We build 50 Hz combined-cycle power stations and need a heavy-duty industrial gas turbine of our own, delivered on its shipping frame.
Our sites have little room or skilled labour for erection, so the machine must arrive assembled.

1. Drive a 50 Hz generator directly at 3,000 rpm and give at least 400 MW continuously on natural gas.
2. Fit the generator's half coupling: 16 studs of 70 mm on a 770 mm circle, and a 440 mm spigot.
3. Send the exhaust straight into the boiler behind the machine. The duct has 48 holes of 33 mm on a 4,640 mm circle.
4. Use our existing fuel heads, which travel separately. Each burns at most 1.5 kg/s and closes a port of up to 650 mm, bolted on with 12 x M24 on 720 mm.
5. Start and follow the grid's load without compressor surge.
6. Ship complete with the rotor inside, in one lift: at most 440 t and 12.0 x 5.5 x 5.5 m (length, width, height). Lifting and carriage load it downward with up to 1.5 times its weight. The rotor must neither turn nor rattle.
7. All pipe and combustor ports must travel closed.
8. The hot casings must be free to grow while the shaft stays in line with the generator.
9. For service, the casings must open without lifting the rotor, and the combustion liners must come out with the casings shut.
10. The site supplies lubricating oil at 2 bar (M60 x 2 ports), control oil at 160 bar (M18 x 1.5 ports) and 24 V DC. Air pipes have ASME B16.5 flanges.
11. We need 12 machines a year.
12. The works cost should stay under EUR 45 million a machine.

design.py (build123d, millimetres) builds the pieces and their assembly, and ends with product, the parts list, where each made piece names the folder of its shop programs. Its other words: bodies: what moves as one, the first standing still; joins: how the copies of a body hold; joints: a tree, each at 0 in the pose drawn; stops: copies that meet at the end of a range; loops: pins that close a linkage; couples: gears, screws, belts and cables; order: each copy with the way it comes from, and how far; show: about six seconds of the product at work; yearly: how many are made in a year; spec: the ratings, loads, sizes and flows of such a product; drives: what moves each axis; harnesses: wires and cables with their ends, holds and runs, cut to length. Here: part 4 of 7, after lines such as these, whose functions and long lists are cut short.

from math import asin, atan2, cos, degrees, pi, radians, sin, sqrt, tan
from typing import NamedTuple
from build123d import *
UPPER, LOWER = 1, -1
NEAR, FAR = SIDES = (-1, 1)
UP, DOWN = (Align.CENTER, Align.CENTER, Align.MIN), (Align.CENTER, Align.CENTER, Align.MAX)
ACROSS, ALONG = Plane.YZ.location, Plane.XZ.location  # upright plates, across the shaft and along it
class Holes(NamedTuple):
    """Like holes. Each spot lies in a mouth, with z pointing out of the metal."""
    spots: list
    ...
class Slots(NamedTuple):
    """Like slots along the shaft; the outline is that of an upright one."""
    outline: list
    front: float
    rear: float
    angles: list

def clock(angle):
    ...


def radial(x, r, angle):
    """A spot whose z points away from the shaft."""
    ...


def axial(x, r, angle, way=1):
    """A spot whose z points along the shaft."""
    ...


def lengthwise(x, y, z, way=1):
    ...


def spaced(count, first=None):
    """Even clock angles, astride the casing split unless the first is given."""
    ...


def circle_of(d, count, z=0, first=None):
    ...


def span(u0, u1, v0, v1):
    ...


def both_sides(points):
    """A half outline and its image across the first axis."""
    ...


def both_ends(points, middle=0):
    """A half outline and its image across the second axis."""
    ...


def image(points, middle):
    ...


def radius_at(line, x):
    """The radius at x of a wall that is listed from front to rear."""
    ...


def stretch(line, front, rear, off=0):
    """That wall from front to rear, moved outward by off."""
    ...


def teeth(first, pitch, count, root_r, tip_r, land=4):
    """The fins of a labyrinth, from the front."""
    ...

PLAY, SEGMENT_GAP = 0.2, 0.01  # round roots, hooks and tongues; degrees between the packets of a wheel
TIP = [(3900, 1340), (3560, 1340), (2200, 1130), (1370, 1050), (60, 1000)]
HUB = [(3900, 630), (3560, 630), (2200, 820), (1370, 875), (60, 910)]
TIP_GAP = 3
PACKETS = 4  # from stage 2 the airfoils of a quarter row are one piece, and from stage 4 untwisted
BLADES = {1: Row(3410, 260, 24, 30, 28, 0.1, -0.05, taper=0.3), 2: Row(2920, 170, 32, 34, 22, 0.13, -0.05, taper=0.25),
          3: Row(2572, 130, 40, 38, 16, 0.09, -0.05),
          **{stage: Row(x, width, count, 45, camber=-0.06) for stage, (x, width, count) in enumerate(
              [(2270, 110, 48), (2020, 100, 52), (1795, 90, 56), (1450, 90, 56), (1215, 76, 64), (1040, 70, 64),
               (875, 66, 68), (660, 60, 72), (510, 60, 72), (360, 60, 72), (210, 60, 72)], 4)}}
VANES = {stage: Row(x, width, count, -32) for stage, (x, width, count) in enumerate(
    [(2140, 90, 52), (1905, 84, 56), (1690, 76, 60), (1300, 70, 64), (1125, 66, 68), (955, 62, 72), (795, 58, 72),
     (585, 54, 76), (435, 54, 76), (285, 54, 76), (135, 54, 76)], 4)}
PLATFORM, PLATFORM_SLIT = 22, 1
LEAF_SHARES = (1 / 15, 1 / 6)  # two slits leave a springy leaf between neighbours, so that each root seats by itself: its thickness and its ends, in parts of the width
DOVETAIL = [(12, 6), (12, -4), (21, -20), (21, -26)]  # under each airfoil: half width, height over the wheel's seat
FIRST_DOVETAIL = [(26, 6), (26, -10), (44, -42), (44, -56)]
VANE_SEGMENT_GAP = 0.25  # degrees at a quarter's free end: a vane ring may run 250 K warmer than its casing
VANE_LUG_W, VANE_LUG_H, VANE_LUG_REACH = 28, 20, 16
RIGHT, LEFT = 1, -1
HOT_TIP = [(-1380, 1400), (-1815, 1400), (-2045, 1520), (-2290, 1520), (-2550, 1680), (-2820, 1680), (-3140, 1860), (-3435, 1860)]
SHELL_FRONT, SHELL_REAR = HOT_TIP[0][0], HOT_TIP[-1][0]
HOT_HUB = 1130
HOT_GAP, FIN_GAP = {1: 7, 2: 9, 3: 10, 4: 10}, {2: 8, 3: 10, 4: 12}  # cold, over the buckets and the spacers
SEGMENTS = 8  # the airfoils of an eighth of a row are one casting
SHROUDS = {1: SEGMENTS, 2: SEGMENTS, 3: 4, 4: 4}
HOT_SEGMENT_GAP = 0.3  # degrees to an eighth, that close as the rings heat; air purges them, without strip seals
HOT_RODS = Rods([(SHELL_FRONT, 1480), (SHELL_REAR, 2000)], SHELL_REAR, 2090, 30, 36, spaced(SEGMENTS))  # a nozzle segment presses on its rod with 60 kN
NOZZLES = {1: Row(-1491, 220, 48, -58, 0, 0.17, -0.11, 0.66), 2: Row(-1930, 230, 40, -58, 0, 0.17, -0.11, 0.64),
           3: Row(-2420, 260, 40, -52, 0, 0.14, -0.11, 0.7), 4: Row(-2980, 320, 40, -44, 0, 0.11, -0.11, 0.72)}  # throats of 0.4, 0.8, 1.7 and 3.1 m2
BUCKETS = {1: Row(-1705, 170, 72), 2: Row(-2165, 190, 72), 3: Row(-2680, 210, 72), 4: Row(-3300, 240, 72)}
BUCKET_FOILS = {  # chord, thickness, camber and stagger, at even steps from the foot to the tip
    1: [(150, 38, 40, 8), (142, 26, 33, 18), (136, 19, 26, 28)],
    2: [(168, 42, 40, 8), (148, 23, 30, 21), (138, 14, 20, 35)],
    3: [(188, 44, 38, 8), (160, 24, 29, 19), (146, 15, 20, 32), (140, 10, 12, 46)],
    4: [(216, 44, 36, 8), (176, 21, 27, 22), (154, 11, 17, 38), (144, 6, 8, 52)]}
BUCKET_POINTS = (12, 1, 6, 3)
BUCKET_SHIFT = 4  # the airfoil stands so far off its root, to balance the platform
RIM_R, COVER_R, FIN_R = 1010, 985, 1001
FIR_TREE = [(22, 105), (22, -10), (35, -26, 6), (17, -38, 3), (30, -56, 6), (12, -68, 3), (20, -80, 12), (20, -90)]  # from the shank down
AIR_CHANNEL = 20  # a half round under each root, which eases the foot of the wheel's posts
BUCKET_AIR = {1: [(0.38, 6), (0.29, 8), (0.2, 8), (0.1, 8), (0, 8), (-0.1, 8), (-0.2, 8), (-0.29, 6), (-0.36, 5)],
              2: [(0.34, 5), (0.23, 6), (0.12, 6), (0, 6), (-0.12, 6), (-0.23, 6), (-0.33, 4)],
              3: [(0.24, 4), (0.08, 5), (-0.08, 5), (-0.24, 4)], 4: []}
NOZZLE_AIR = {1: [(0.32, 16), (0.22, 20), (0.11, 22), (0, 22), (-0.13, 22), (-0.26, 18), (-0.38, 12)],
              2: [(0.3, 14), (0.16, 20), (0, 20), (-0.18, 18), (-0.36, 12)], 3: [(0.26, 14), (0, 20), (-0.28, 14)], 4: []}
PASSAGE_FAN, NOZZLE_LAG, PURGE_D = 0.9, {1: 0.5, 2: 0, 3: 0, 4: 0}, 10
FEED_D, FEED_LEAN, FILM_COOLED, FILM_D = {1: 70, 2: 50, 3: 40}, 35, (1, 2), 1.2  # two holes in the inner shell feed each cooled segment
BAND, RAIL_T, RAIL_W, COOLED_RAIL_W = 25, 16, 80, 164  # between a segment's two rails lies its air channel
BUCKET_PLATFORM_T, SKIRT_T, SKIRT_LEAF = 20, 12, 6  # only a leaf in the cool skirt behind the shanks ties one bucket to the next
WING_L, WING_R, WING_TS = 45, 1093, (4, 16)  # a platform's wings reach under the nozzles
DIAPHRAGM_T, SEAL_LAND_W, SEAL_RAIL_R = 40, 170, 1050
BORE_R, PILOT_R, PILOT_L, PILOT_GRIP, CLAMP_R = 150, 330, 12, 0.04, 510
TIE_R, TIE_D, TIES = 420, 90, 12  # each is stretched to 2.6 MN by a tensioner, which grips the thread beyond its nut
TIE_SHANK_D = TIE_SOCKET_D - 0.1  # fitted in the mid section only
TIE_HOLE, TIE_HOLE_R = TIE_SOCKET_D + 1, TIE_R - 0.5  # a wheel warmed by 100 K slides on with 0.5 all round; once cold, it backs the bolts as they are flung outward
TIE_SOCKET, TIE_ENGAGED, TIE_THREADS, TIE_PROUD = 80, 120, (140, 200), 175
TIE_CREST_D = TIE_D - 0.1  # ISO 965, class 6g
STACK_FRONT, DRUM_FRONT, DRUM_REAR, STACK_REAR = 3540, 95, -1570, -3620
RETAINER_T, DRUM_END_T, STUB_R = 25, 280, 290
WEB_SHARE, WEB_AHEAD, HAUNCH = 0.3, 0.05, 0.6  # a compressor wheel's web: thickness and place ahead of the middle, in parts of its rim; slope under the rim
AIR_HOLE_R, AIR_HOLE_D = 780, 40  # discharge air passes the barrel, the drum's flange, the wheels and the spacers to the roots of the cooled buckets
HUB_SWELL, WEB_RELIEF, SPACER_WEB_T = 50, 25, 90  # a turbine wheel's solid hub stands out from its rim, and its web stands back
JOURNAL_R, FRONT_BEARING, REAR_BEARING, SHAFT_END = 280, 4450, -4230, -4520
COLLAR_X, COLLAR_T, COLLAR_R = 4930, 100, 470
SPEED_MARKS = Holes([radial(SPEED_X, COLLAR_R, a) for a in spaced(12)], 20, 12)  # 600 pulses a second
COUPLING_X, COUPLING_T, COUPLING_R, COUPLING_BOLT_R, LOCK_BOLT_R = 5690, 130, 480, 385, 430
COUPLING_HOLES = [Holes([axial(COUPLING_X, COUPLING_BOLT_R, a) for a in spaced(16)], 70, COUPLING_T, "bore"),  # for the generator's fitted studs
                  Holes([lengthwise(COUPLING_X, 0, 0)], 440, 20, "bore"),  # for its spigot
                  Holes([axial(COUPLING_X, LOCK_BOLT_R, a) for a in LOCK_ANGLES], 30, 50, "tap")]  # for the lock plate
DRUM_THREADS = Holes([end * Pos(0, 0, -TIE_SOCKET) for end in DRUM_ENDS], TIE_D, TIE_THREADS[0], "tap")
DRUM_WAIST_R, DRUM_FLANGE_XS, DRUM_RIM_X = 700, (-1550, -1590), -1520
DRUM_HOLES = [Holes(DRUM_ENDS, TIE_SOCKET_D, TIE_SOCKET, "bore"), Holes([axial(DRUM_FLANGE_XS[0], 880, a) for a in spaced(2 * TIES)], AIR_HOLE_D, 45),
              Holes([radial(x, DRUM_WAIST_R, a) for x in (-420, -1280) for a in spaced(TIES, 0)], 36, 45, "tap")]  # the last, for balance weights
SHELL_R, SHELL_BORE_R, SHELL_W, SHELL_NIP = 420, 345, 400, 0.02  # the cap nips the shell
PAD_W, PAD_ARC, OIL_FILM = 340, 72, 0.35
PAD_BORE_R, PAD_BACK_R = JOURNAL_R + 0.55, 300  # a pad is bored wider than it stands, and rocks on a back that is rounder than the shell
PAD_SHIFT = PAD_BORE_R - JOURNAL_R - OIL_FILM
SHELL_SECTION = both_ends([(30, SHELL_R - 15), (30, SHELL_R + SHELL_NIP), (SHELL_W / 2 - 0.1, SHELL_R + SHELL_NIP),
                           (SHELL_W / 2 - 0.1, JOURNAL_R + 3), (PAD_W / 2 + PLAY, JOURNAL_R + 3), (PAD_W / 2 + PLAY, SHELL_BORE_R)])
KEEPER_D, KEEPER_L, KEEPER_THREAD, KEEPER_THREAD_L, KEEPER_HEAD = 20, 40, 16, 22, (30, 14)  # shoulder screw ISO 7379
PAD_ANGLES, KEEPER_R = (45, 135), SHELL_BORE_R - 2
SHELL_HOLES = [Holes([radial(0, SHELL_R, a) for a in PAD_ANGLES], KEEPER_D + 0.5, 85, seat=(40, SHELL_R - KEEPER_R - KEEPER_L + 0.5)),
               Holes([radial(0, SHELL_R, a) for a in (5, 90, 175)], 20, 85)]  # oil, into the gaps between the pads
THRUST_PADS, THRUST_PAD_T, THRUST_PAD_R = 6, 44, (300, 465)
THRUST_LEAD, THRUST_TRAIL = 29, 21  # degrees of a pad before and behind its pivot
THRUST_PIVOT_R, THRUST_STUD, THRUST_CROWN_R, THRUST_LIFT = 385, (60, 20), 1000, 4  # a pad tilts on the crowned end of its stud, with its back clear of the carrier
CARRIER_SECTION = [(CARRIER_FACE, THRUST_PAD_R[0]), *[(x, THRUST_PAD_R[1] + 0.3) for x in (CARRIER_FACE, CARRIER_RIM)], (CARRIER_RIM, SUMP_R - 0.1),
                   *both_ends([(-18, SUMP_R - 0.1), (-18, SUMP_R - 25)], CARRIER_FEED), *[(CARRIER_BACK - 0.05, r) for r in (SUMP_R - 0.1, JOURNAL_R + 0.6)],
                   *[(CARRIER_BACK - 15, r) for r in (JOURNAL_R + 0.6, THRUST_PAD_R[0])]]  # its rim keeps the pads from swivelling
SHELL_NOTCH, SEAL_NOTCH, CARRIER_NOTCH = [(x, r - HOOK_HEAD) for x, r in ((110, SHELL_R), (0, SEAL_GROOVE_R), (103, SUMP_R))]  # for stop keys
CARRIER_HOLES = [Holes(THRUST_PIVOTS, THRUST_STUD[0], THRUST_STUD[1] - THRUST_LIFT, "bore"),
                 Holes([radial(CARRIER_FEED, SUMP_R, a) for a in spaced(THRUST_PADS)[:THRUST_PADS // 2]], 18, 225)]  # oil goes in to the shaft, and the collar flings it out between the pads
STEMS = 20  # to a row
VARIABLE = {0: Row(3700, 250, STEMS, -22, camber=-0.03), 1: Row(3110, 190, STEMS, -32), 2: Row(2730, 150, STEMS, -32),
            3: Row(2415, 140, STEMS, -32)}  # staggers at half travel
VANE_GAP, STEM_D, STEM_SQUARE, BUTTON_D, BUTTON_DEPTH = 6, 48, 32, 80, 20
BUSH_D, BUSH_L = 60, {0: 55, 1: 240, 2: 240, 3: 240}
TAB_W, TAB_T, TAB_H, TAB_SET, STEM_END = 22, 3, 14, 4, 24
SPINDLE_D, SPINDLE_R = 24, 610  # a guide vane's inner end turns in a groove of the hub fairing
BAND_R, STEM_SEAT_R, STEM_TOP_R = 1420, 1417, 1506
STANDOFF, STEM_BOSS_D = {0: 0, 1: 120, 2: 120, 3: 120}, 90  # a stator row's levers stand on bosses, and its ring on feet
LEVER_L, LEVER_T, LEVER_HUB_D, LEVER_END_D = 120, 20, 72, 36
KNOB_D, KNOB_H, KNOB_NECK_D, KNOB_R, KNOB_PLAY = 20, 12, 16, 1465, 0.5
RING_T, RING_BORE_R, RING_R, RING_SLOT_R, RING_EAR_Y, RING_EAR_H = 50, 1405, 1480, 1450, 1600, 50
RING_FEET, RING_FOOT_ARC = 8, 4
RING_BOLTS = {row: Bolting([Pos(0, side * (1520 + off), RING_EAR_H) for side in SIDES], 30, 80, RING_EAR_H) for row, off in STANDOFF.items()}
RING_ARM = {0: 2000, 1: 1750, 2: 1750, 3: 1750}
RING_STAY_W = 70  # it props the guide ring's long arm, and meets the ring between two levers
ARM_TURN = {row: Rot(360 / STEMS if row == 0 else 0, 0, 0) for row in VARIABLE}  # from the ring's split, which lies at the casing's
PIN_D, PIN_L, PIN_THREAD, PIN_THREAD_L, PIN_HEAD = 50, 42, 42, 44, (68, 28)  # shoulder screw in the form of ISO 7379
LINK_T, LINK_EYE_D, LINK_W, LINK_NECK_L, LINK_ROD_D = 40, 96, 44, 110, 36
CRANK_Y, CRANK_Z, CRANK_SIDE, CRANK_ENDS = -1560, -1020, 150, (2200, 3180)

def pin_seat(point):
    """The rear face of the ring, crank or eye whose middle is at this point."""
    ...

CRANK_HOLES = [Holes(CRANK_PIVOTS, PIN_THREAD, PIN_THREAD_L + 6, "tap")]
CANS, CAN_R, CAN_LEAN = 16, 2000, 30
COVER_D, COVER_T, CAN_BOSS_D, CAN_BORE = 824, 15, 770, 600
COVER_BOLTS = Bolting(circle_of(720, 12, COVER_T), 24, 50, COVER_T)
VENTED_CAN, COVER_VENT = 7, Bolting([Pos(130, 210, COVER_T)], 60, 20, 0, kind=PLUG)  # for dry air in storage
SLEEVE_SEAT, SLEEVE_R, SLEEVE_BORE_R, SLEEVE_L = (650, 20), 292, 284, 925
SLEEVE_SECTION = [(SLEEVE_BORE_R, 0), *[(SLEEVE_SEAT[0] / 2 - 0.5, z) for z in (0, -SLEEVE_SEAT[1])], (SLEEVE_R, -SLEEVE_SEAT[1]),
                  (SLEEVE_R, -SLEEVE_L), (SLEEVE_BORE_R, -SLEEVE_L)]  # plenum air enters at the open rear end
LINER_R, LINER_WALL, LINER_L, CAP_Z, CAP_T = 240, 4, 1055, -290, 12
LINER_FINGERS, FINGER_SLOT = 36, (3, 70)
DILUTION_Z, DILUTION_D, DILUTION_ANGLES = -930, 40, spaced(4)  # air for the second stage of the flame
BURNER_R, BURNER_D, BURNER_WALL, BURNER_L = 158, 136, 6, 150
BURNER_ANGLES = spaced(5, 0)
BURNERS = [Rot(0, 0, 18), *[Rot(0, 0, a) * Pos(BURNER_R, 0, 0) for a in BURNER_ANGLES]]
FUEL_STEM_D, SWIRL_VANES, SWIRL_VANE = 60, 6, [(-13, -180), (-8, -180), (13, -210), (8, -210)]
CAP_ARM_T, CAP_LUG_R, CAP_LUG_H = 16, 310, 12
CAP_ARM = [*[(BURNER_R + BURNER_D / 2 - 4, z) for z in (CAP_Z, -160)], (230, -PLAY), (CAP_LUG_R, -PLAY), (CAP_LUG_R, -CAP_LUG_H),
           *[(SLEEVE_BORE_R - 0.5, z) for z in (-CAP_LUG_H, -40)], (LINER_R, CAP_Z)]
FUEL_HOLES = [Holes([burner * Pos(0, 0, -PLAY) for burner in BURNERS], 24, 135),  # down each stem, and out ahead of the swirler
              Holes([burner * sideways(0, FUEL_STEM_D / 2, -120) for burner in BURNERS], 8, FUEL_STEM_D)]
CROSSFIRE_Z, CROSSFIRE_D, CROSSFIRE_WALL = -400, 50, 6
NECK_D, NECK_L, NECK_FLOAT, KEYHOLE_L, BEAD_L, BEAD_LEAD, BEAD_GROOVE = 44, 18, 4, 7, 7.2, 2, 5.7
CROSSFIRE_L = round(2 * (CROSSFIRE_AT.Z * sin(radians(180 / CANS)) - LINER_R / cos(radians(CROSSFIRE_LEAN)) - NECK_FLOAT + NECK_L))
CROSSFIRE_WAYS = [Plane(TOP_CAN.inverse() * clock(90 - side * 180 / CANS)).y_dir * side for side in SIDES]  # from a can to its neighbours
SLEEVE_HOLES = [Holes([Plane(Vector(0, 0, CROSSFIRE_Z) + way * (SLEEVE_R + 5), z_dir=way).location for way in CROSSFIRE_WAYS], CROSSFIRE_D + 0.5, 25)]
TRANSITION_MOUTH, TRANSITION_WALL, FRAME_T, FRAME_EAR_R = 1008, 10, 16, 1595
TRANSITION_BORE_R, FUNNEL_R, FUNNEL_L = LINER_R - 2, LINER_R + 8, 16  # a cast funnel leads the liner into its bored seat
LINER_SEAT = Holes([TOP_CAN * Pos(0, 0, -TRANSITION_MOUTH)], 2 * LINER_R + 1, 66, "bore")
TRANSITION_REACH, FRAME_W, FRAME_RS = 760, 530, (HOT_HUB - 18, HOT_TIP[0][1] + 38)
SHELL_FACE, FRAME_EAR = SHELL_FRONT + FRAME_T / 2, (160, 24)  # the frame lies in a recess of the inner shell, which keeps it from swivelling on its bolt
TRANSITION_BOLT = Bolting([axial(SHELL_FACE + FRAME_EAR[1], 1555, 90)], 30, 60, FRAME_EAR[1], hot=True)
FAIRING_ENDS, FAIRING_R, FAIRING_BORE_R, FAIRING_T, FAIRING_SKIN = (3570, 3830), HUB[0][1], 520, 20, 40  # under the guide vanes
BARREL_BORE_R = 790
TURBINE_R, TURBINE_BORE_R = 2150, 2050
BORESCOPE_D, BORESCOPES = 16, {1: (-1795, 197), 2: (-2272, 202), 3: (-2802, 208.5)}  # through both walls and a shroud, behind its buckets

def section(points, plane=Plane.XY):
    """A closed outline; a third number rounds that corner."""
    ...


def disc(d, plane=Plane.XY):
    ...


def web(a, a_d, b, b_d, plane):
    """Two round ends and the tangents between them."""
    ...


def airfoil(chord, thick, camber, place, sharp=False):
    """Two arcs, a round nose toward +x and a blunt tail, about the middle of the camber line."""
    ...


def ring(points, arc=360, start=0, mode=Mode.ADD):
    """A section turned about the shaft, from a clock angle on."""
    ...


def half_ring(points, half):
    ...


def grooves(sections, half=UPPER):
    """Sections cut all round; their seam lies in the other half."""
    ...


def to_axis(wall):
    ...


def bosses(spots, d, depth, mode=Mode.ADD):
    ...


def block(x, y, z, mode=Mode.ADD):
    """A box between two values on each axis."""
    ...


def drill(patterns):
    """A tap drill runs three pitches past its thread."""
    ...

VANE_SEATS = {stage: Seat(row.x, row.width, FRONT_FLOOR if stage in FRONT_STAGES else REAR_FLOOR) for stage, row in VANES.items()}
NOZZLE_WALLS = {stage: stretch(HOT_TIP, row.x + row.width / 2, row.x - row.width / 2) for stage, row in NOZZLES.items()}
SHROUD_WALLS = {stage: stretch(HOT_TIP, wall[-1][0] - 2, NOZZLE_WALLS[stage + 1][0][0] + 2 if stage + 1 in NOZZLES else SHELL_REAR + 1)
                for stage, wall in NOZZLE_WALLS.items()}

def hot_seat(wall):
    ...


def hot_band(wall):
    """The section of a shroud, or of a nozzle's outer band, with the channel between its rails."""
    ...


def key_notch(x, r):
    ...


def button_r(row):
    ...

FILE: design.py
def make_port_cover(vented=False):
    """Round, with a flat toward each neighbour."""
    half_width = lambda u: (CAN_R - COVER_T * sin(radians(CAN_LEAN)) - u * cos(radians(CAN_LEAN))) * tan(radians(180 / CANS)) - 2
    with BuildPart() as cover:
        Cylinder(COVER_D / 2, COVER_T, align=UP)
        extrude(section(both_sides([(u, half_width(u)) for u in (-COVER_D, COVER_D)])), COVER_T, mode=Mode.INTERSECT)
        drill([COVER_BOLTS.clear()])
        if vented:
            drill([COVER_VENT.tapped(COVER_T)])
    return cover.part


# ================================================================ rotor
def tie_holes(front, rear):
    return Holes([axial(rear, TIE_HOLE_R, a, -1) for a in spaced(TIES)], TIE_HOLE, front - rear, "bore")


def pilot_recess(x, bore_r=BORE_R):
    """The front of a wheel, from the bore out to its clamped face."""
    return [(x - PILOT_L - 3, bore_r), (x - PILOT_L - 3, PILOT_R), (x, PILOT_R)]


def pilot(x, web_x, bore_r=BORE_R):
    """The rear of a wheel, from its clamped face in to the bore. The pilot is shrunk into the next wheel."""
    return [(x, PILOT_R + PILOT_GRIP), (x - PILOT_L + 2, PILOT_R + PILOT_GRIP), (x - PILOT_L, PILOT_R - 1), (x - PILOT_L, PILOT_R - 30),
            (web_x, PILOT_R - 30), (web_x, bore_r)]


def faces_of(row):
    return row.x + row.width / 2, row.x - row.width / 2

def seat_r(stage):
    return round(radius_at(HUB, faces_of(BLADES[stage])[0])) - PLATFORM


def wheel_ends(stage):
    return faces_of(BLADES[stage])[0], faces_of(BLADES[stage + 1])[0] if stage + 1 in BLADES else DRUM_FRONT


def wheel_rim(stage):
    """A seat for the blades, then the drum under the next vanes, whose end shuts the following wheel's slots."""
    (front, rear), shoulder = wheel_ends(stage), faces_of(BLADES[stage])[1]
    return [(front, seat_r(stage)), (shoulder, seat_r(stage)), *stretch(HUB, shoulder, rear + 0.1), (rear + 0.1, round(radius_at(HUB, rear)) - 45)]


def wheel_section(stage):
    """The web stands under the middle of the rim's load, and haunches carry both its ends: at speed the drum grows 1 mm."""
    (front, rear), under = wheel_ends(stage), seat_r(stage) - 50
    length = front - rear
    neck = round(WEB_SHARE * length / 2)
    web = both_ends([(neck, CLAMP_R + 30), (neck, round(under - HAUNCH * (length / 2 - neck)))], round((front + rear) / 2 + WEB_AHEAD * length))
    return [*pilot_recess(front), (front, CLAMP_R), *web[:2], (front, under), *wheel_rim(stage), *web[2:], (rear, CLAMP_R),
            *pilot(rear, faces_of(BLADES[stage])[1] - 45)]


def root(form, r, play=0, channel=0):
    """The outline (y, z) of a dovetail or fir tree on a wheel of radius r."""
    *flank, (w, floor) = [(w + play, r + h, *corner) for w, h, *corner in form]
    return both_ends([*flank, (w, floor - play - channel, channel) if channel else (w, floor - play)])


def blade_slots(stage, play=PLAY):
    form = FIRST_DOVETAIL if stage == 1 else DOVETAIL
    return Slots(root(form, seat_r(stage), play), *faces_of(BLADES[stage]), spaced(BLADES[stage].count))


def bucket_slots(stage):
    return Slots(root(FIR_TREE, RIM_R, PLAY, AIR_CHANNEL), *faces_of(BUCKETS[stage]), spaced(BUCKETS[stage].count))


def roots(slots, mode):
    with BuildPart(mode=Mode.PRIVATE) as one:
        extrude(section(slots.outline, Plane.YZ.offset(slots.rear)), slots.front - slots.rear)
    with Locations(*map(clock, slots.angles)):
        add(one.part, mode=mode)


FIRST_BACK, FIRST_REAR = faces_of(BLADES[1])[1] - 25, wheel_ends(1)[1]
FRONT_SHAFT_SECTION = [(COUPLING_X, 0), (COUPLING_X, COUPLING_R), (COUPLING_X - COUPLING_T, COUPLING_R), (COUPLING_X - COUPLING_T, JOURNAL_R, 50),
                       *both_ends([(COLLAR_T / 2, JOURNAL_R, 12), (COLLAR_T / 2, COLLAR_R)], COLLAR_X), (3980, JOURNAL_R), (3850, STUB_R),
                       (STACK_FRONT, STUB_R, 30), *wheel_rim(1), (FIRST_BACK, seat_r(1) - 60), (FIRST_BACK, CLAMP_R), (FIRST_REAR, CLAMP_R),
                       *pilot(FIRST_REAR, FIRST_BACK - 20, 0)]
TIE_SUNK = TIE_SOCKET + TIE_ENGAGED
TIE_LENGTH = {"Compressor": STACK_FRONT + RETAINER_T - DRUM_FRONT + TIE_SUNK + TIE_PROUD, "Turbine": DRUM_REAR - STACK_REAR + TIE_SUNK + TIE_PROUD}
FIRST_RIM, LAST_RIM = faces_of(BUCKETS[1])[0] + 0.1, faces_of(BUCKETS[4])[1] - 0.1
LAST_HUB = faces_of(BUCKETS[4])[1] - HUB_SWELL
DRUM_SECTION = [*pilot_recess(DRUM_FRONT, 280), (DRUM_FRONT, 760), *teeth(20, 40, 6, 760, BARREL_BORE_R - 3), (-230, 760), (-330, DRUM_WAIST_R),
                (-1450, DRUM_WAIST_R), *[(DRUM_FLANGE_XS[0], r) for r in (820, COVER_R - 35)], *[(DRUM_RIM_X, r) for r in (COVER_R - 10, COVER_R)],
                *teeth(DRUM_RIM_X - 4, 8, 5, COVER_R, FIN_R, 3),
                (FIRST_RIM, COVER_R), (FIRST_RIM, COVER_R - 35), *[(DRUM_FLANGE_XS[1], r) for r in (COVER_R - 35, DRUM_WAIST_R)], (DRUM_REAR, CLAMP_R + 30),
                *image(pilot_recess(DRUM_REAR, 280), DRUM_REAR)]
DRUM_CHAMBER = both_ends([((DRUM_FRONT - DRUM_REAR) / 2 - DRUM_END_T, *r) for r in ((270,), (560, 80))], (DRUM_FRONT + DRUM_REAR) / 2)
REAR_SHAFT_SECTION = [*pilot_recess(LAST_HUB, 0), (LAST_HUB, CLAMP_R + 30), (LAST_HUB - 40, 660), (LAST_HUB - 40, 880), (LAST_RIM, 940), (LAST_RIM, COVER_R),
                      (LAST_RIM - 150, COVER_R), (STACK_REAR, 940), (STACK_REAR, STUB_R, 30), (-3700, STUB_R), (-3800, JOURNAL_R), (SHAFT_END + 10, JOURNAL_R),
                      (SHAFT_END, JOURNAL_R - 10), (SHAFT_END, 0)]


def make_front_shaft():
    """Coupling flange, thrust collar, journal and the first compressor wheel in one forging."""
    with BuildPart() as shaft:
        ring(FRONT_SHAFT_SECTION)
        drill([tie_holes(*wheel_ends(1)), *COUPLING_HOLES, SPEED_MARKS])
        roots(blade_slots(1), Mode.SUBTRACT)
    return shaft.part


def make_blade_retainer():
    """Half of the ring that the tie nuts clamp against the first blades' roots."""
    with BuildPart() as retainer:
        revolve(section(span(PILOT_R, seat_r(1) - 5, 0, RETAINER_T), Plane.XZ), Axis.Z, 180)
        drill([Holes(share(circle_of(2 * TIE_R, TIES, RETAINER_T), 2), TIE_HOLE, RETAINER_T)])
    return retainer.part


def make_compressor_wheel(stage):
    with BuildPart() as wheel:
        ring(wheel_section(stage))
        drill([tie_holes(*wheel_ends(stage))])
        roots(blade_slots(stage), Mode.SUBTRACT)
    return wheel.part


def make_mid_section():
    with BuildPart() as drum:
        ring(DRUM_SECTION)
        grooves([DRUM_CHAMBER])
        drill([*DRUM_HOLES, DRUM_THREADS])
    return drum.part


def hub_ends(stage):
    front, rear = faces_of(BUCKETS[stage])
    return front + HUB_SWELL, rear - HUB_SWELL


def turbine_wheel_section(stage):
    row, (_, rear) = BUCKETS[stage], hub_ends(stage)
    flank = [(row.width / 2 + HUB_SWELL, CLAMP_R), *[(row.width / 2 - WEB_RELIEF, AIR_HOLE_R + way * AIR_HOLE_D) for way in SIDES],
             (row.width / 2, 880), (row.width / 2, RIM_R)]
    tail = pilot(rear, rear - 5, 0)
    return [*image(tail, row.x), *both_ends(flank, row.x), *tail]


def web_holes(stage, ends, t):
    """For the tie bolts, and for the cooling air of the next stage."""
    air = Holes([axial((sum(ends) - t) / 2, AIR_HOLE_R, a, -1) for a in spaced(TIES, 0)], AIR_HOLE_D, t)
    return [tie_holes(*ends), air] if BUCKET_AIR.get(stage + 1) else [tie_holes(*ends)]


def turbine_wheel_holes(stage):
    return web_holes(stage, hub_ends(stage), BUCKETS[stage].width - 2 * WEB_RELIEF)


def make_turbine_wheel(stage):
    with BuildPart() as wheel:
        ring(turbine_wheel_section(stage))
        drill(turbine_wheel_holes(stage))
        roots(bucket_slots(stage), Mode.SUBTRACT)
    return wheel.part


def spacer_ends(stage):
    return hub_ends(stage)[1], hub_ends(stage + 1)[0]


def spacer_section(stage):
    """Its rim carries the fins under the nozzle and holds the buckets of both wheels, leaving the rear one's air channels open."""
    front, rear = spacer_ends(stage)
    middle, half, lip = (front + rear) / 2, (front - rear) / 2, HUB_SWELL - 0.1
    flank = both_ends([(half, CLAMP_R), (SPACER_WEB_T / 2, 640), (SPACER_WEB_T / 2, 820)], middle)
    return [*pilot_recess(front, 0), *flank[:3], (front + lip, 890), (front + lip, COVER_R), *teeth(middle + 75, 30, 6, COVER_R, FIN_R),
            (rear - lip, COVER_R), (rear - lip, COVER_R - 35), *flank[3:], *image(pilot_recess(front, 0), middle)]


def make_turbine_spacer(stage):
    with BuildPart() as spacer:
        ring(spacer_section(stage))
        drill(web_holes(stage, spacer_ends(stage), SPACER_WEB_T))
    return spacer.part


def make_rear_shaft():
    with BuildPart() as shaft:
        ring(REAR_SHAFT_SECTION)
        drill([tie_holes(LAST_HUB, STACK_REAR)])
    return shaft.part


def tie_threads(stack):
    """From and to: in the mid section, and under the nut."""
    return [(0, TIE_THREADS[0]), (TIE_LENGTH[stack] - TIE_THREADS[1], TIE_LENGTH[stack])]


def tie_section(stack):
    ((_, sunk), (nut, end)), r = tie_threads(stack), TIE_CREST_D / 2
    return [(0, 0), (0, r - 5), (5, r), (sunk, r), (sunk + 10, TIE_SHANK_D / 2), (nut - 10, TIE_SHANK_D / 2), (nut, r), (end - 5, r), (end, r - 5), (end, 0)]


def make_tie_bolt(stack):
    with BuildPart() as stud:
        ring(tie_section(stack))
    return stud.part


# ================================================================ blading
def chord_of(row):
    return row.width * row.fill / cos(radians(row.stagger))


def profile_at(row, z, tip=False):
    """An airfoil's section at this height. A twisted one's tip is thinner, and has half the camber."""
    chord, (thick, camber, turn) = chord_of(row), (row.taper, 0.5, row.twist) if tip else (1, 1, 0)
    return airfoil(chord, chord * row.thick * thick, chord * row.camber * camber, Pos(row.x, 0, z) * Rot(0, 0, row.stagger + turn), row.twist > 0)


def blade(row, inner, outer):
    """One upright airfoil between two walls."""
    low, high = min(r for _, r in inner) - 30, max(r for _, r in outer) + 5
    with BuildPart() as piece:
        if row.twist:
            loft([profile_at(row, low), profile_at(row, high, tip=True)], ruled=True)
        else:
            extrude(profile_at(row, low), high - low)
        ring(inner + outer[::-1], 180, mode=Mode.INTERSECT)
    return piece.part


def segment(points, count, start=0, gap=SEGMENT_GAP, mode=Mode.ADD):
    """One of count segments of a ring, with a gap to its neighbours."""
    ring(points, 360 / count - gap, start + gap / 2, mode)


def lag(row, r):
    """How far an airfoil is set round the shaft to stand in the middle of its pitch."""
    return round(degrees(profile_at(row, 0).bounding_box().center().Y / r), 2)


def pitches(row, r, segments):
    return [angle + lag(row, r) for angle in share(spaced(row.count), segments)]


def share(angles, count):
    return angles[:len(angles) // count]


def make_first_blade():
    """Its platform is flat, and follows the hub's slope."""
    row, (front, rear), slots, arc = BLADES[1], faces_of(BLADES[1]), blade_slots(1, 0), 360 / BLADES[1].count - 0.1
    foil = blade(row, stretch(HUB, front + 10, rear - 10, -8), stretch(TIP, front + 10, rear - 10, -TIP_GAP))
    with BuildPart() as piece:
        ring(span(front, rear + 0.1, seat_r(1) + PLAY, radius_at(HUB, rear) + PLATFORM), arc, 90 - arc / 2)
        extrude(section(to_axis(stretch(HUB, front + 1, rear - 1)), Plane.XZ), HUB[0][1], both=True, mode=Mode.INTERSECT)
        add(foil)
        roots(slots._replace(rear=slots.rear + 0.1, angles=[90]), Mode.ADD)
    return piece.part


def packet_slits(stage):
    """Between every two airfoils, one from the front and one from the rear."""
    row, (front, rear) = BLADES[stage], faces_of(BLADES[stage])
    leaf, end = [round(part * row.width) for part in LEAF_SHARES]
    return [Slots(span(way * leaf / 2, way * (leaf / 2 + PLATFORM_SLIT), seat_r(stage) - 1, round(radius_at(HUB, rear)) + 3), *ends, share(spaced(row.count, 0), PACKETS)[1:])
            for way, ends in ((-1, (front + 1, rear + end)), (1, (front - end, rear - 1)))]


def make_blade_packet(stage):
    row, (front, rear), slots = BLADES[stage], faces_of(BLADES[stage]), blade_slots(stage, 0)
    foil = blade(row, stretch(HUB, front + 10, rear - 10, -8), stretch(TIP, front + 10, rear - 10, -TIP_GAP))
    top = stretch(HUB, front, rear + 0.1, PLATFORM if row.twist else 0)
    with BuildPart() as packet:
        segment([*top, (rear + 0.1, seat_r(stage) + PLAY), (front, seat_r(stage) + PLAY)], PACKETS)
        if row.twist:  # a flat under each airfoil
            for x, r in stretch(HUB, front + 1, rear - 1):
                with BuildSketch(Plane.YZ.offset(x)):
                    RegularPolygon(r + 1, row.count)
            loft(ruled=True, mode=Mode.INTERSECT)
        for slits in packet_slits(stage):
            roots(slits, Mode.SUBTRACT)
        roots(slots._replace(rear=slots.rear + 0.1, angles=share(slots.angles, PACKETS)), Mode.ADD)
        with Locations(*map(clock, pitches(row, seat_r(stage), PACKETS))):
            add(foil)
    return packet.part


def notch(seat, segments):
    for slots in seat.notches(segments):
        roots(slots, Mode.SUBTRACT)


def make_vane_segment(stage, hand=RIGHT):
    row, seat = VANES[stage], VANE_SEATS[stage]
    front, rear = faces_of(row)
    foil = blade(row, stretch(HUB, front, rear, TIP_GAP), stretch(TIP, front, rear, 8))
    with BuildPart() as piece:
        ring(stretch(TIP, front, rear) + seat.hook(), 360 / PACKETS - VANE_SEGMENT_GAP, VANE_SEGMENT_GAP * (hand == LEFT))
        with Locations(radial(seat.x, seat.floor_r(), 360 / PACKETS * (hand == LEFT)) * Pos(0, -hand * VANE_LUG_H / 2, 0)):
            Box(VANE_LUG_W, VANE_LUG_H, 2 * VANE_LUG_REACH)
        with Locations(*map(clock, share(spaced(row.count), PACKETS))):
            add(foil)
    return piece.part


def on_camber(place, chord, camber, ahead):
    """The point of a camber line that lies so many chords ahead of its middle."""
    return (place * Pos(ahead * chord, -4 * camber * ahead ** 2, 0)).position


def bucket_sections(stage):
    """Chord, thickness, camber and place: the centroids stand on one line, so that their pull does not bend the airfoil."""
    x, foils, low = BUCKETS[stage].x, BUCKET_FOILS[stage], HOT_HUB - BUCKET_PLATFORM_T / 2
    step = (radius_at(HOT_TIP, x) - HOT_GAP[stage] - 1 - low) / (len(foils) - 1)
    return [(chord, thick, camber, Pos(x, BUCKET_SHIFT, low + k * step) * Rot(0, 0, stagger) * Pos(0, camber / 5, 0))
            for k, (chord, thick, camber, stagger) in enumerate(foils)]


def bucket_profile(*sizes):
    """Like points of the back, tail, belly and nose on every section, with straight lines between them"""
    edges = airfoil(*sizes).face().outer_wire().order_edges()
    return Face(Wire.make_polygon([edge @ (k / count) for edge, count in zip(edges, BUCKET_POINTS) for k in range(count)]))


def bucket_passages(stage):
    """Of the upright bucket: the diameter, and the points under the root, in the platform and at the tip."""
    ends = [bucket_sections(stage)[k] for k in (0, -1)]
    lines = [(d, *[on_camber(place, chord, camber, ahead) for chord, _, camber, place in ends]) for ahead, d in BUCKET_AIR[stage]]
    return [(d, Vector(foot.X, 0, RIM_R + FIR_TREE[-1][1] - 1), foot, tip) for d, foot, tip in lines]


def bucket_air(stage):
    """Each passage is drilled from the tip and from the root, to meet in the platform."""
    angles = share(spaced(BUCKETS[stage].count), SEGMENTS)
    return [Holes([clock(a) * Plane(mouth, z_dir=mouth - foot).location * Pos(0, 0, 1) for a in angles], d + wider, round((mouth - foot).length) + 4, kind)
            for d, under, foot, tip in bucket_passages(stage) for mouth, wider, kind in ((tip, 0, "drill"), (under, 2, "point"))]


def bucket_platform(row):
    half, (tip_t, root_t) = row.width / 2, WING_TS
    end = [(half - SKIRT_T, HOT_HUB - BUCKET_PLATFORM_T), (half - SKIRT_T, WING_R - root_t), (half, WING_R - root_t),
           (half + WING_L, WING_R - tip_t), (half + WING_L, WING_R), (half, WING_R), (half, HOT_HUB)]
    *rest, _, inside = both_ends(end, row.x)
    return [*rest, (row.x - half, RIM_R + 1), (inside[0], RIM_R + 1), inside]


def platform_start(stage):
    """How far the platforms are set round the shaft, so that each lies under the whole of its airfoil."""
    return -round(degrees(airfoil(*bucket_sections(stage)[0]).bounding_box().center().Y / HOT_HUB), 2)


def platform_slits(stage):
    """Down through the platform, and up through the skirt beside it."""
    (front, rear), half = faces_of(BUCKETS[stage]), PLATFORM_SLIT / 2
    angles = share(spaced(BUCKETS[stage].count, platform_start(stage)), SEGMENTS)[1:]
    return [Slots(span(-half, half, RIM_R + SKIRT_T, HOT_HUB + 10), front + WING_L, rear - WING_L, angles),
            Slots(span(-half - SKIRT_LEAF - PLATFORM_SLIT, -half - SKIRT_LEAF, RIM_R - 10, WING_R - WING_TS[1] - 1), rear + SKIRT_T, rear - 1, angles)]


def bucket_casting(stage):
    row, (front, rear) = BUCKETS[stage], faces_of(BUCKETS[stage])
    angles, start = share(spaced(row.count), SEGMENTS), platform_start(stage)
    with BuildPart() as foil:
        loft([bucket_profile(*sizes) for sizes in bucket_sections(stage)], ruled=True)
    with BuildPart() as piece:
        segment(bucket_platform(row), SEGMENTS, start, degrees(2 * PLATFORM_SLIT / HOT_HUB))
        with Locations(*map(clock, angles)):
            add(foil.part)
        roots(Slots(root(FIR_TREE, RIM_R), front, rear, angles), Mode.ADD)
    return piece.part


def make_bucket_segment(stage):
    """Tapered, twisted and free-standing, without tip shrouds"""
    casting, slits = bucket_casting(stage), platform_slits(stage)
    with BuildPart() as piece:
        add(casting)
        for slots in slits:
            roots(slots, Mode.SUBTRACT)
        drill(bucket_air(stage))
    return piece.part


def nozzle_angles(stage):
    return [angle + NOZZLE_LAG[stage] for angle in share(spaced(NOZZLES[stage].count), SEGMENTS)]


def vane_line(stage, ahead, fan=1):
    """The ends, at the inner and the outer wall, of a line up the upright vane."""
    row = NOZZLES[stage]
    chord, place = chord_of(row), Pos(row.x, 0, 0) * Rot(0, 0, row.stagger)
    foot, top = [on_camber(place, chord, chord * row.camber, ahead * part) for part in (1, fan)]
    return foot + (0, 0, HOT_HUB), top + (0, 0, radius_at(HOT_TIP, top.X))


def nozzle_passages(stage):
    return [(d, *vane_line(stage, ahead, PASSAGE_FAN)) for ahead, d in NOZZLE_AIR[stage]]


def nozzle_air(stage):
    """Down each vane from the channel. The air leaves by the film holes, and under the inner band, where it purges the wheels' rims."""
    row, angles, holes = NOZZLES[stage], nozzle_angles(stage), []
    for d, foot, top in nozzle_passages(stage):
        mouths = [clock(a) * Plane(top, z_dir=top - foot).location * Pos(0, 0, BAND + d / 2) for a in angles]
        to_hub = round((top - foot).length) + BAND + d / 2
        if abs(foot.X - row.x) < 1:
            holes.append(Holes(mouths, PURGE_D if stage == 1 else d, to_hub + HOT_HUB - SEAL_RAIL_R, seat=(d, to_hub) if stage == 1 else ()))
        else:
            holes.append(Holes(mouths, d, to_hub + (-8 if stage in FILM_COOLED else 2 * BAND)))
    vents = [axial(row.x + DIAPHRAGM_T / 2, SEAL_RAIL_R + 20, a) for a in angles if holes and stage > 1]
    return [*holes, Holes(vents, 16, DIAPHRAGM_T / 2)]


def diaphragm(stage):
    """The inner band. The first has a rail for the barrel's seal; the others carry a land round the spacer's fins."""
    row, under, land_r = NOZZLES[stage], HOT_HUB - BAND, FIN_R + FIN_GAP.get(stage, 0)
    front, rear = faces_of(row)
    rail = [(front - BAND, under), (front - BAND, SEAL_RAIL_R), (front, SEAL_RAIL_R)]
    land = both_ends([(-DIAPHRAGM_T / 2, under), (-DIAPHRAGM_T / 2, land_r + BAND), (-SEAL_LAND_W / 2, land_r + BAND), (-SEAL_LAND_W / 2, land_r)], row.x)
    return [(front, HOT_HUB), (rear, HOT_HUB), (rear, under), *(rail if stage == 1 else [*land, (front, under)])]


def gas_walls(row, over, beyond=0):
    """The inner and the outer wall along a row, each moved into the metal by over."""
    front, rear = faces_of(row._replace(width=row.width + 2 * beyond))
    return [(front, HOT_HUB - over), (rear, HOT_HUB - over)], stretch(HOT_TIP, front, rear, over)


def nozzle_casting(stage):
    """The vanes overlap, so those at its ends reach over the neighbours' bands, and clear them."""
    row, (front, rear) = NOZZLES[stage], faces_of(NOZZLES[stage])
    foil = blade(row, *gas_walls(row, 8))
    with BuildPart() as piece:
        segment(hot_band(NOZZLE_WALLS[stage]), SEGMENTS)
        with Locations(*map(clock, nozzle_angles(stage))):
            add(foil)
        segment(diaphragm(stage), SEGMENTS)
        for wall, r in zip(gas_walls(row, -2, 1), (COVER_R, TURBINE_R)):
            for start in SIDES:
                segment([*wall, (rear - 1, r), (front + 1, r)], SEGMENTS, start * 360 / SEGMENTS, -HOT_SEGMENT_GAP, Mode.SUBTRACT)
    return piece.part


def make_nozzle_segment(stage):
    with BuildPart() as piece:
        add(nozzle_casting(stage))
        notch(hot_seat(NOZZLE_WALLS[stage]), SEGMENTS)
        drill(nozzle_air(stage))
    return piece.part


def shroud_gap(stage):
    return HOT_SEGMENT_GAP * SEGMENTS / SHROUDS[stage]


def shroud_sights(stage):
    """All segments have the first one's sight hole."""
    return [Holes([radial(x, radius_at(HOT_TIP, x) - 1, a - 180) * Rot(180, 0, 0)], BORESCOPE_D, round(radius_at(HOT_RODS.floor, x) - radius_at(HOT_TIP, x)) + 5)
            for x, a in filter(None, [BORESCOPES.get(stage)])]


def make_shroud_segment(stage):
    with BuildPart() as shroud:
        segment(hot_band(SHROUD_WALLS[stage]), SHROUDS[stage], gap=shroud_gap(stage))
        notch(hot_seat(SHROUD_WALLS[stage]), SHROUDS[stage])
        drill(shroud_sights(stage))
    return shroud.part


def rod_section(rods):
    """Along x from its threaded head."""
    r, head_r = rods.d / 2 - 0.1, rods.thread / 2 - 0.05
    return to_axis([(0, head_r - 2), (-2, head_r), (-rods.thread, head_r), (-rods.thread - 2, r), (8 - rods.length, r), (-rods.length, r - 3)])


def rod_socket(rods):
    """Across flats, and depth."""
    return rods.thread / 2, 0.4 * rods.thread


def make_lock_rod(rods):
    across, depth = rod_socket(rods)
    with BuildPart() as rod:
        ring(rod_section(rods))
        with BuildSketch(Plane.YZ):
            RegularPolygon(across / 2, 6, major_radius=False)
        extrude(amount=-depth, mode=Mode.SUBTRACT)
    return rod.part


# ================================================================ variable vanes and their drive
def stem_notches(row):
    """In two flats of the square, above the lever."""
    top, flat = STEM_TOP_R + STANDOFF[row], STEM_SQUARE / 2
    notch = [(flat + 1, top), (flat, top), (flat - TAB_SET, top + TAB_H), (flat + 1, top + TAB_H)]
    return [Slots([(side * y, z) for y, z in notch], flat + 1, -flat - 1, [90]) for side in SIDES]


def make_variable_vane(row):
    x, reach, seat, side = VARIABLE[row].x, VARIABLE[row].width / 2, STEM_SEAT_R + STANDOFF[row], STEM_SQUARE + 0.03
    walls = [[(u - x, r) for u, r in stretch(line, x + reach, x - reach, off)] for line, off in ((HUB, VANE_GAP), (TIP, -VANE_GAP))]
    with BuildPart() as vane:
        add(blade(VARIABLE[row]._replace(x=0), *walls))
        bosses([Pos(0, 0, button_r(row) - PLAY)], BUTTON_D, BUTTON_DEPTH + VANE_GAP + 10)
        bosses([Pos(0, 0, seat + PLAY)], STEM_D - 0.06, seat - button_r(row) + 5)
        with Locations((0, 0, seat)):
            Box(side, side, STEM_TOP_R - STEM_SEAT_R + STEM_END, align=UP)
        for slots in stem_notches(row):
            roots(slots, Mode.SUBTRACT)
        if row == 0:
            bosses([Pos(0, 0, FAIRING_R + 30)], SPINDLE_D, FAIRING_R + 30 - SPINDLE_R)
    return vane.part


LEVER_H = STEM_TOP_R - STEM_SEAT_R - PLAY
BUSH_RUNS = BUSH_D - 0.15


def lever_blank(row, tab_set=0, stock=0):
    knob, flat = KNOB_R - STEM_SEAT_R - PLAY, STEM_SQUARE / 2 + PLAY
    tab = [(flat, LEVER_H), (flat + TAB_T, LEVER_H), (flat + TAB_T - tab_set, LEVER_H + TAB_H), (flat - tab_set, LEVER_H + TAB_H)]
    with BuildPart() as lever:
        Cylinder(LEVER_HUB_D / 2, LEVER_H - LEVER_T, align=UP)
        extrude(web((0, 0), LEVER_HUB_D, (-LEVER_L, 0), LEVER_END_D, Plane.XY.offset(LEVER_H)), -LEVER_T)
        with Locations((-LEVER_L, 0, knob)):
            Cylinder(KNOB_NECK_D / 2, LEVER_H - knob - 1, align=UP)
            Cylinder(KNOB_D / 2, KNOB_H)
        revolve(section(span(STEM_D / 2 - stock, BUSH_RUNS / 2 + stock, -BUSH_L[row], 0), Plane.XZ), Axis.Z)
        for side in SIDES:
            extrude(section([(side * y, z) for y, z in tab], Plane.YZ), TAB_W / 2, both=True)
    return lever.part


def make_vane_lever(row, tab_set=TAB_SET):
    """Pressed on the stem's square."""
    with BuildPart() as lever:
        add(lever_blank(row, tab_set))
        Box(STEM_SQUARE, STEM_SQUARE, LEVER_H, align=UP, mode=Mode.SUBTRACT)
    return lever.part


def ring_slots(half, row):
    outline = span(-KNOB_D / 2 - KNOB_PLAY, KNOB_D / 2 + KNOB_PLAY, RING_SLOT_R + STANDOFF[row], RING_R + STANDOFF[row] + 10)
    return Slots(outline, RING_T / 2, -RING_T / 2, [a for a in spaced(STEMS) if (a < 180) == (half == UPPER)])


def ring_holes(half, row):
    if half == UPPER:
        return [RING_BOLTS[row].clear()]
    return [RING_BOLTS[row].tapped(), Holes([ARM_TURN[row] * pin_seat(Vector(0, -RING_ARM[row], -RING_EAR_H))], PIN_THREAD, RING_T, "tap", through=True)]


def ring_blank(half, row, stock=0):
    faces, off = (-RING_T / 2, RING_T / 2), STANDOFF[row]
    foot, tip, arm = RING_SLOT_R + off, RING_ARM[row] + RING_EAR_H, Plane(ARM_TURN[row] * ACROSS)
    with BuildPart() as blank:
        half_ring(span(*faces, RING_BORE_R + (off or -stock), RING_R + off), half)
        for angle in share(spaced(RING_FEET), 2) if off else ():
            ring(span(*faces, RING_BORE_R - stock, foot), RING_FOOT_ARC, half * angle - RING_FOOT_ARC / 2)
        for side in SIDES:
            block(faces, (side * foot, side * (RING_EAR_Y + off)), (0, half * RING_EAR_H))
        if half == LOWER:
            extrude(section([(-foot, 0), (-tip, 0, 40), (-tip, -2 * RING_EAR_H, 40), (-foot, -150)], arm), RING_T / 2, both=True)
        if half == LOWER and row == 0:
            heel = radial(0, (RING_BORE_R + RING_R) / 2, 180 + 360 / STEMS).position
            extrude(web((-RING_ARM[row], -RING_EAR_H), RING_STAY_W, (heel.Y, heel.Z), RING_STAY_W, arm), RING_T / 2, both=True)
            window = blank.faces().sort_by(Axis.X)[0].inner_wires()[0]
            fillet(blank.edges().filter_by(Axis.X).sort_by_distance(window.vertices().sort_by(Axis.Y)[0])[0], 5)
    return blank.part


def make_vane_ring(half, row):
    with BuildPart() as piece:
        add(ring_blank(half, row))
        roots(ring_slots(half, row), Mode.SUBTRACT)
        drill(ring_holes(half, row))
    return piece.part


def link_holes(length):
    return [Holes([Pos(x, 0, LINK_T / 2) for x in (0, length)], PIN_D, LINK_T, "bore")]


def link_waist(length):
    """What is turned away between the eyes, to leave a round rod."""
    return both_ends([(length / 2 - LINK_NECK_L - 20, LINK_ROD_D / 2), (length / 2 - LINK_NECK_L, LINK_ROD_D / 2 + 20)], length / 2)


def link_blank(length):
    with BuildPart() as blank:
        with BuildSketch() as outline:
            with Locations((0, 0), (length, 0)):
                Circle(LINK_EYE_D / 2)
            Rectangle(length, LINK_W, align=(Align.MIN, Align.CENTER))
            fillet([v for v in outline.vertices() if abs(abs(v.Y) - LINK_W / 2) < 0.01], 40)
        extrude(amount=LINK_T / 2, both=True)
    return blank.part


def make_link(length):
    with BuildPart() as link:
        add(link_blank(length))
        grooves([link_waist(length)])
        drill(link_holes(length))
    return link.part


def make_crank_beam():
    with BuildPart() as beam:
        block(CRANK_ENDS, *[(c - CRANK_SIDE / 2, c + CRANK_SIDE / 2) for c in (CRANK_Y, CRANK_Z)])
        drill(CRANK_HOLES)
    return beam.part


# ================================================================ combustors
def lug_notch(angle):
    """The two ends of its middle line."""
    return [(Rot(0, 0, angle) * Pos(r, 0, 0)).position for r in (SLEEVE_BORE_R - CAP_ARM_T, CAP_LUG_R)]


def make_flow_sleeve():
    with BuildPart() as sleeve:
        revolve(section(SLEEVE_SECTION, Plane.XZ), Axis.Z)
        with BuildSketch():
            for inner, outer in map(lug_notch, BURNER_ANGLES):
                SlotCenterPoint((inner + outer) / 2, outer, CAP_ARM_T + 2 * PLAY)
        extrude(amount=-CAP_LUG_H, mode=Mode.SUBTRACT)
        drill(SLEEVE_HOLES)
    return sleeve.part


LINER_HOLES = [*[(angle, DILUTION_Z, DILUTION_D) for angle in DILUTION_ANGLES],
               *[(degrees(atan2(way.Y, way.X)) % 360, CROSSFIRE_Z + LINER_R * way.Z - back, d + 2)
                 for way in CROSSFIRE_WAYS for back, d in ((0, NECK_D), (KEYHOLE_L, CROSSFIRE_D))]]


def make_liner():
    with BuildPart() as liner:
        revolve(section(span(LINER_R - LINER_WALL, LINER_R, CAP_Z, -LINER_L), Plane.XZ), Axis.Z)
        drill([Holes([Rot(0, 0, angle) * lengthwise(LINER_R + 1, 0, z)], d, 2 * LINER_WALL) for angle, z, d in LINER_HOLES])
        with Locations(*circle_of(2 * LINER_R, LINER_FINGERS, -LINER_L)):
            Box(4 * LINER_WALL, *FINGER_SLOT, align=UP, mode=Mode.SUBTRACT)
    return liner.part


def swirl_vanes(outline):
    """This outline, from each fuel stem to its burner's wall."""
    with BuildPart() as vane:
        extrude(section(outline, Plane.YZ), BURNER_D / 2 - BURNER_WALL + 1, dir=(1, 0, 0))
        bosses([Location()], FUEL_STEM_D - 2, -CAP_Z, Mode.SUBTRACT)
    return [burner * Rot(0, 0, angle) * vane.solid() for burner in BURNERS for angle in spaced(SWIRL_VANES)]


def cap_arms(outline):
    with BuildPart() as arm:
        extrude(section(outline, Plane.XZ), CAP_ARM_T / 2, both=True)
    return [Rot(0, 0, angle) * arm.solid() for angle in BURNER_ANGLES]

def premixer_casting():
    """The liner's cap, with five burners round one. It hangs by its arms in the flow sleeve's flange."""
    feet, vanes, arms = [burner * Pos(0, 0, CAP_Z) for burner in BURNERS], swirl_vanes(SWIRL_VANE), cap_arms(CAP_ARM)
    with BuildPart() as cap:
        bosses([Pos(0, 0, CAP_Z)], 2 * (LINER_R - LINER_WALL - PLAY), CAP_T)
        with Locations(*feet):
            Cylinder(BURNER_D / 2, BURNER_L, align=UP)
            Hole(BURNER_D / 2 - BURNER_WALL)
            Cylinder(FUEL_STEM_D / 2, -CAP_Z - PLAY, align=UP)
        add(vanes + arms)
    return cap.part


def make_premixer():
    with BuildPart() as premixer:
        add(premixer_casting())
        drill(FUEL_HOLES)
    return premixer.part


def make_crossfire_tube():
    """It carries the flame to the next can. It lies in both flow sleeves, and is free to grow at its neck."""
    end, r, neck_r = CROSSFIRE_L / 2, CROSSFIRE_D / 2, NECK_D / 2
    bead = [(r - BEAD_LEAD, end), (r, end - BEAD_LEAD), (r, end - BEAD_L), (neck_r, end - BEAD_L), *[(u, end - BEAD_L - BEAD_GROOVE) for u in (neck_r, r)]]
    with BuildPart() as tube:
        revolve(section([*bead, (r, NECK_L - end), (neck_r, NECK_L - end), (neck_r, -end), *[(r - CROSSFIRE_WALL, v) for v in (-end, end)]]), Axis.Y)
    return tube.part


def can_share(x0, x1, margin, mode):
    """The wedge round the upright can, short of its neighbours' by the margin."""
    lean = radians(180 / CANS)
    extrude(section(both_ends([(z * tan(lean) - margin / cos(lean), z) for z in (RIM_R, CAN_R)]), Plane.YZ.offset(x0)), x1 - x0, mode=mode)


def transition_body(wall):
    """A round, flattened to a can's share of the first nozzle; without a wall it is the gas passage."""
    low, high = HOT_HUB - wall, HOT_TIP[0][1] + 1.5 * wall
    r, taper = TRANSITION_BORE_R + wall, LINER_SEAT.depth + 2 * wall if wall else FUNNEL_L
    with BuildPart() as body:  # it only narrows, so that its core draws out
        revolve(section([(0, 0), (FUNNEL_R + wall, 0), (r, -taper), (r, -TRANSITION_REACH), (0, -TRANSITION_REACH)], Plane(LINER_SEAT.spots[0] * ALONG)), Axis(LINER_SEAT.spots[0]))
        ring([(-700, low + 140), (SHELL_FRONT, low), (SHELL_FRONT, high), (-1020, high + 330), (-700, high + 330)], 180, mode=Mode.INTERSECT)
        can_share(SHELL_FRONT - 1, 0, TRANSITION_WALL + 5 - wall, Mode.INTERSECT)
    return body.part


def transition_casting():
    with BuildPart() as duct:
        half_ring(span(SHELL_FRONT, SHELL_FRONT + FRAME_T, *FRAME_RS), UPPER)
        can_share(SHELL_FRONT - 1, 0, 1, Mode.INTERSECT)
        block((SHELL_FRONT - 1, 0), (-FRAME_W / 2, FRAME_W / 2), (0, FRAME_EAR_R), Mode.INTERSECT)
        block((SHELL_FACE, SHELL_FACE + FRAME_EAR[1]), (-FRAME_EAR[0] / 2, FRAME_EAR[0] / 2), (FRAME_RS[1] - 8, FRAME_EAR_R))
        add(transition_body(TRANSITION_WALL))
        add(transition_body(0), mode=Mode.SUBTRACT)
    return duct.part


def make_transition_piece():
    with BuildPart() as duct:
        add(transition_casting())
        drill([TRANSITION_BOLT.clear(), LINER_SEAT])
    return duct.part


# ================================================================ bearings, oil and lock
def make_bearing_shell():
    with BuildPart() as shell:
        half_ring(SHELL_SECTION, UPPER)
        key_notch(*SHELL_NOTCH)
        drill(SHELL_HOLES)
    return shell.part


PAD_TOP = SHELL_BORE_R + PAD_SHIFT
PAD_SECTION = span(-PAD_W / 2, PAD_W / 2, PAD_BORE_R, PAD_TOP + 1)
PAD_HOLES = [Holes([radial(0, PAD_TOP, 90)], KEEPER_THREAD, KEEPER_THREAD_L + 8, "tap", (KEEPER_D + 4, SHELL_BORE_R - KEEPER_R))]


def make_journal_pad():
    """About the centre of its bore."""
    with BuildPart() as pad:
        ring(PAD_SECTION, PAD_ARC, 90 - PAD_ARC / 2)
        extrude(disc(2 * PAD_BACK_R, Plane(Pos(0, 0, PAD_TOP - PAD_BACK_R) * ACROSS)), PAD_W, both=True, mode=Mode.INTERSECT)
        drill(PAD_HOLES)
    return pad.part


def make_thrust_carrier():
    with BuildPart() as carrier:
        half_ring(CARRIER_SECTION, UPPER)
        key_notch(*CARRIER_NOTCH)
        drill(CARRIER_HOLES)
    return carrier.part


def thrust_sector(way, low, high):
    """The pads ahead of the collar and those behind it are of opposite hands."""
    middle, start = Pos(-THRUST_PIVOT_R, 0, 0), THRUST_LEAD if way > 0 else THRUST_TRAIL
    with BuildPart() as sector:
        revolve(section(span(*THRUST_PAD_R, low, high), Plane(middle * Rot(0, 0, -start) * ALONG)), Axis(middle), THRUST_LEAD + THRUST_TRAIL)
    return sector.part


def crown(r):
    """The point of a pivot stud's end at this radius."""
    return r, THRUST_LIFT - THRUST_STUD[1] + THRUST_CROWN_R - sqrt(THRUST_CROWN_R ** 2 - r ** 2)
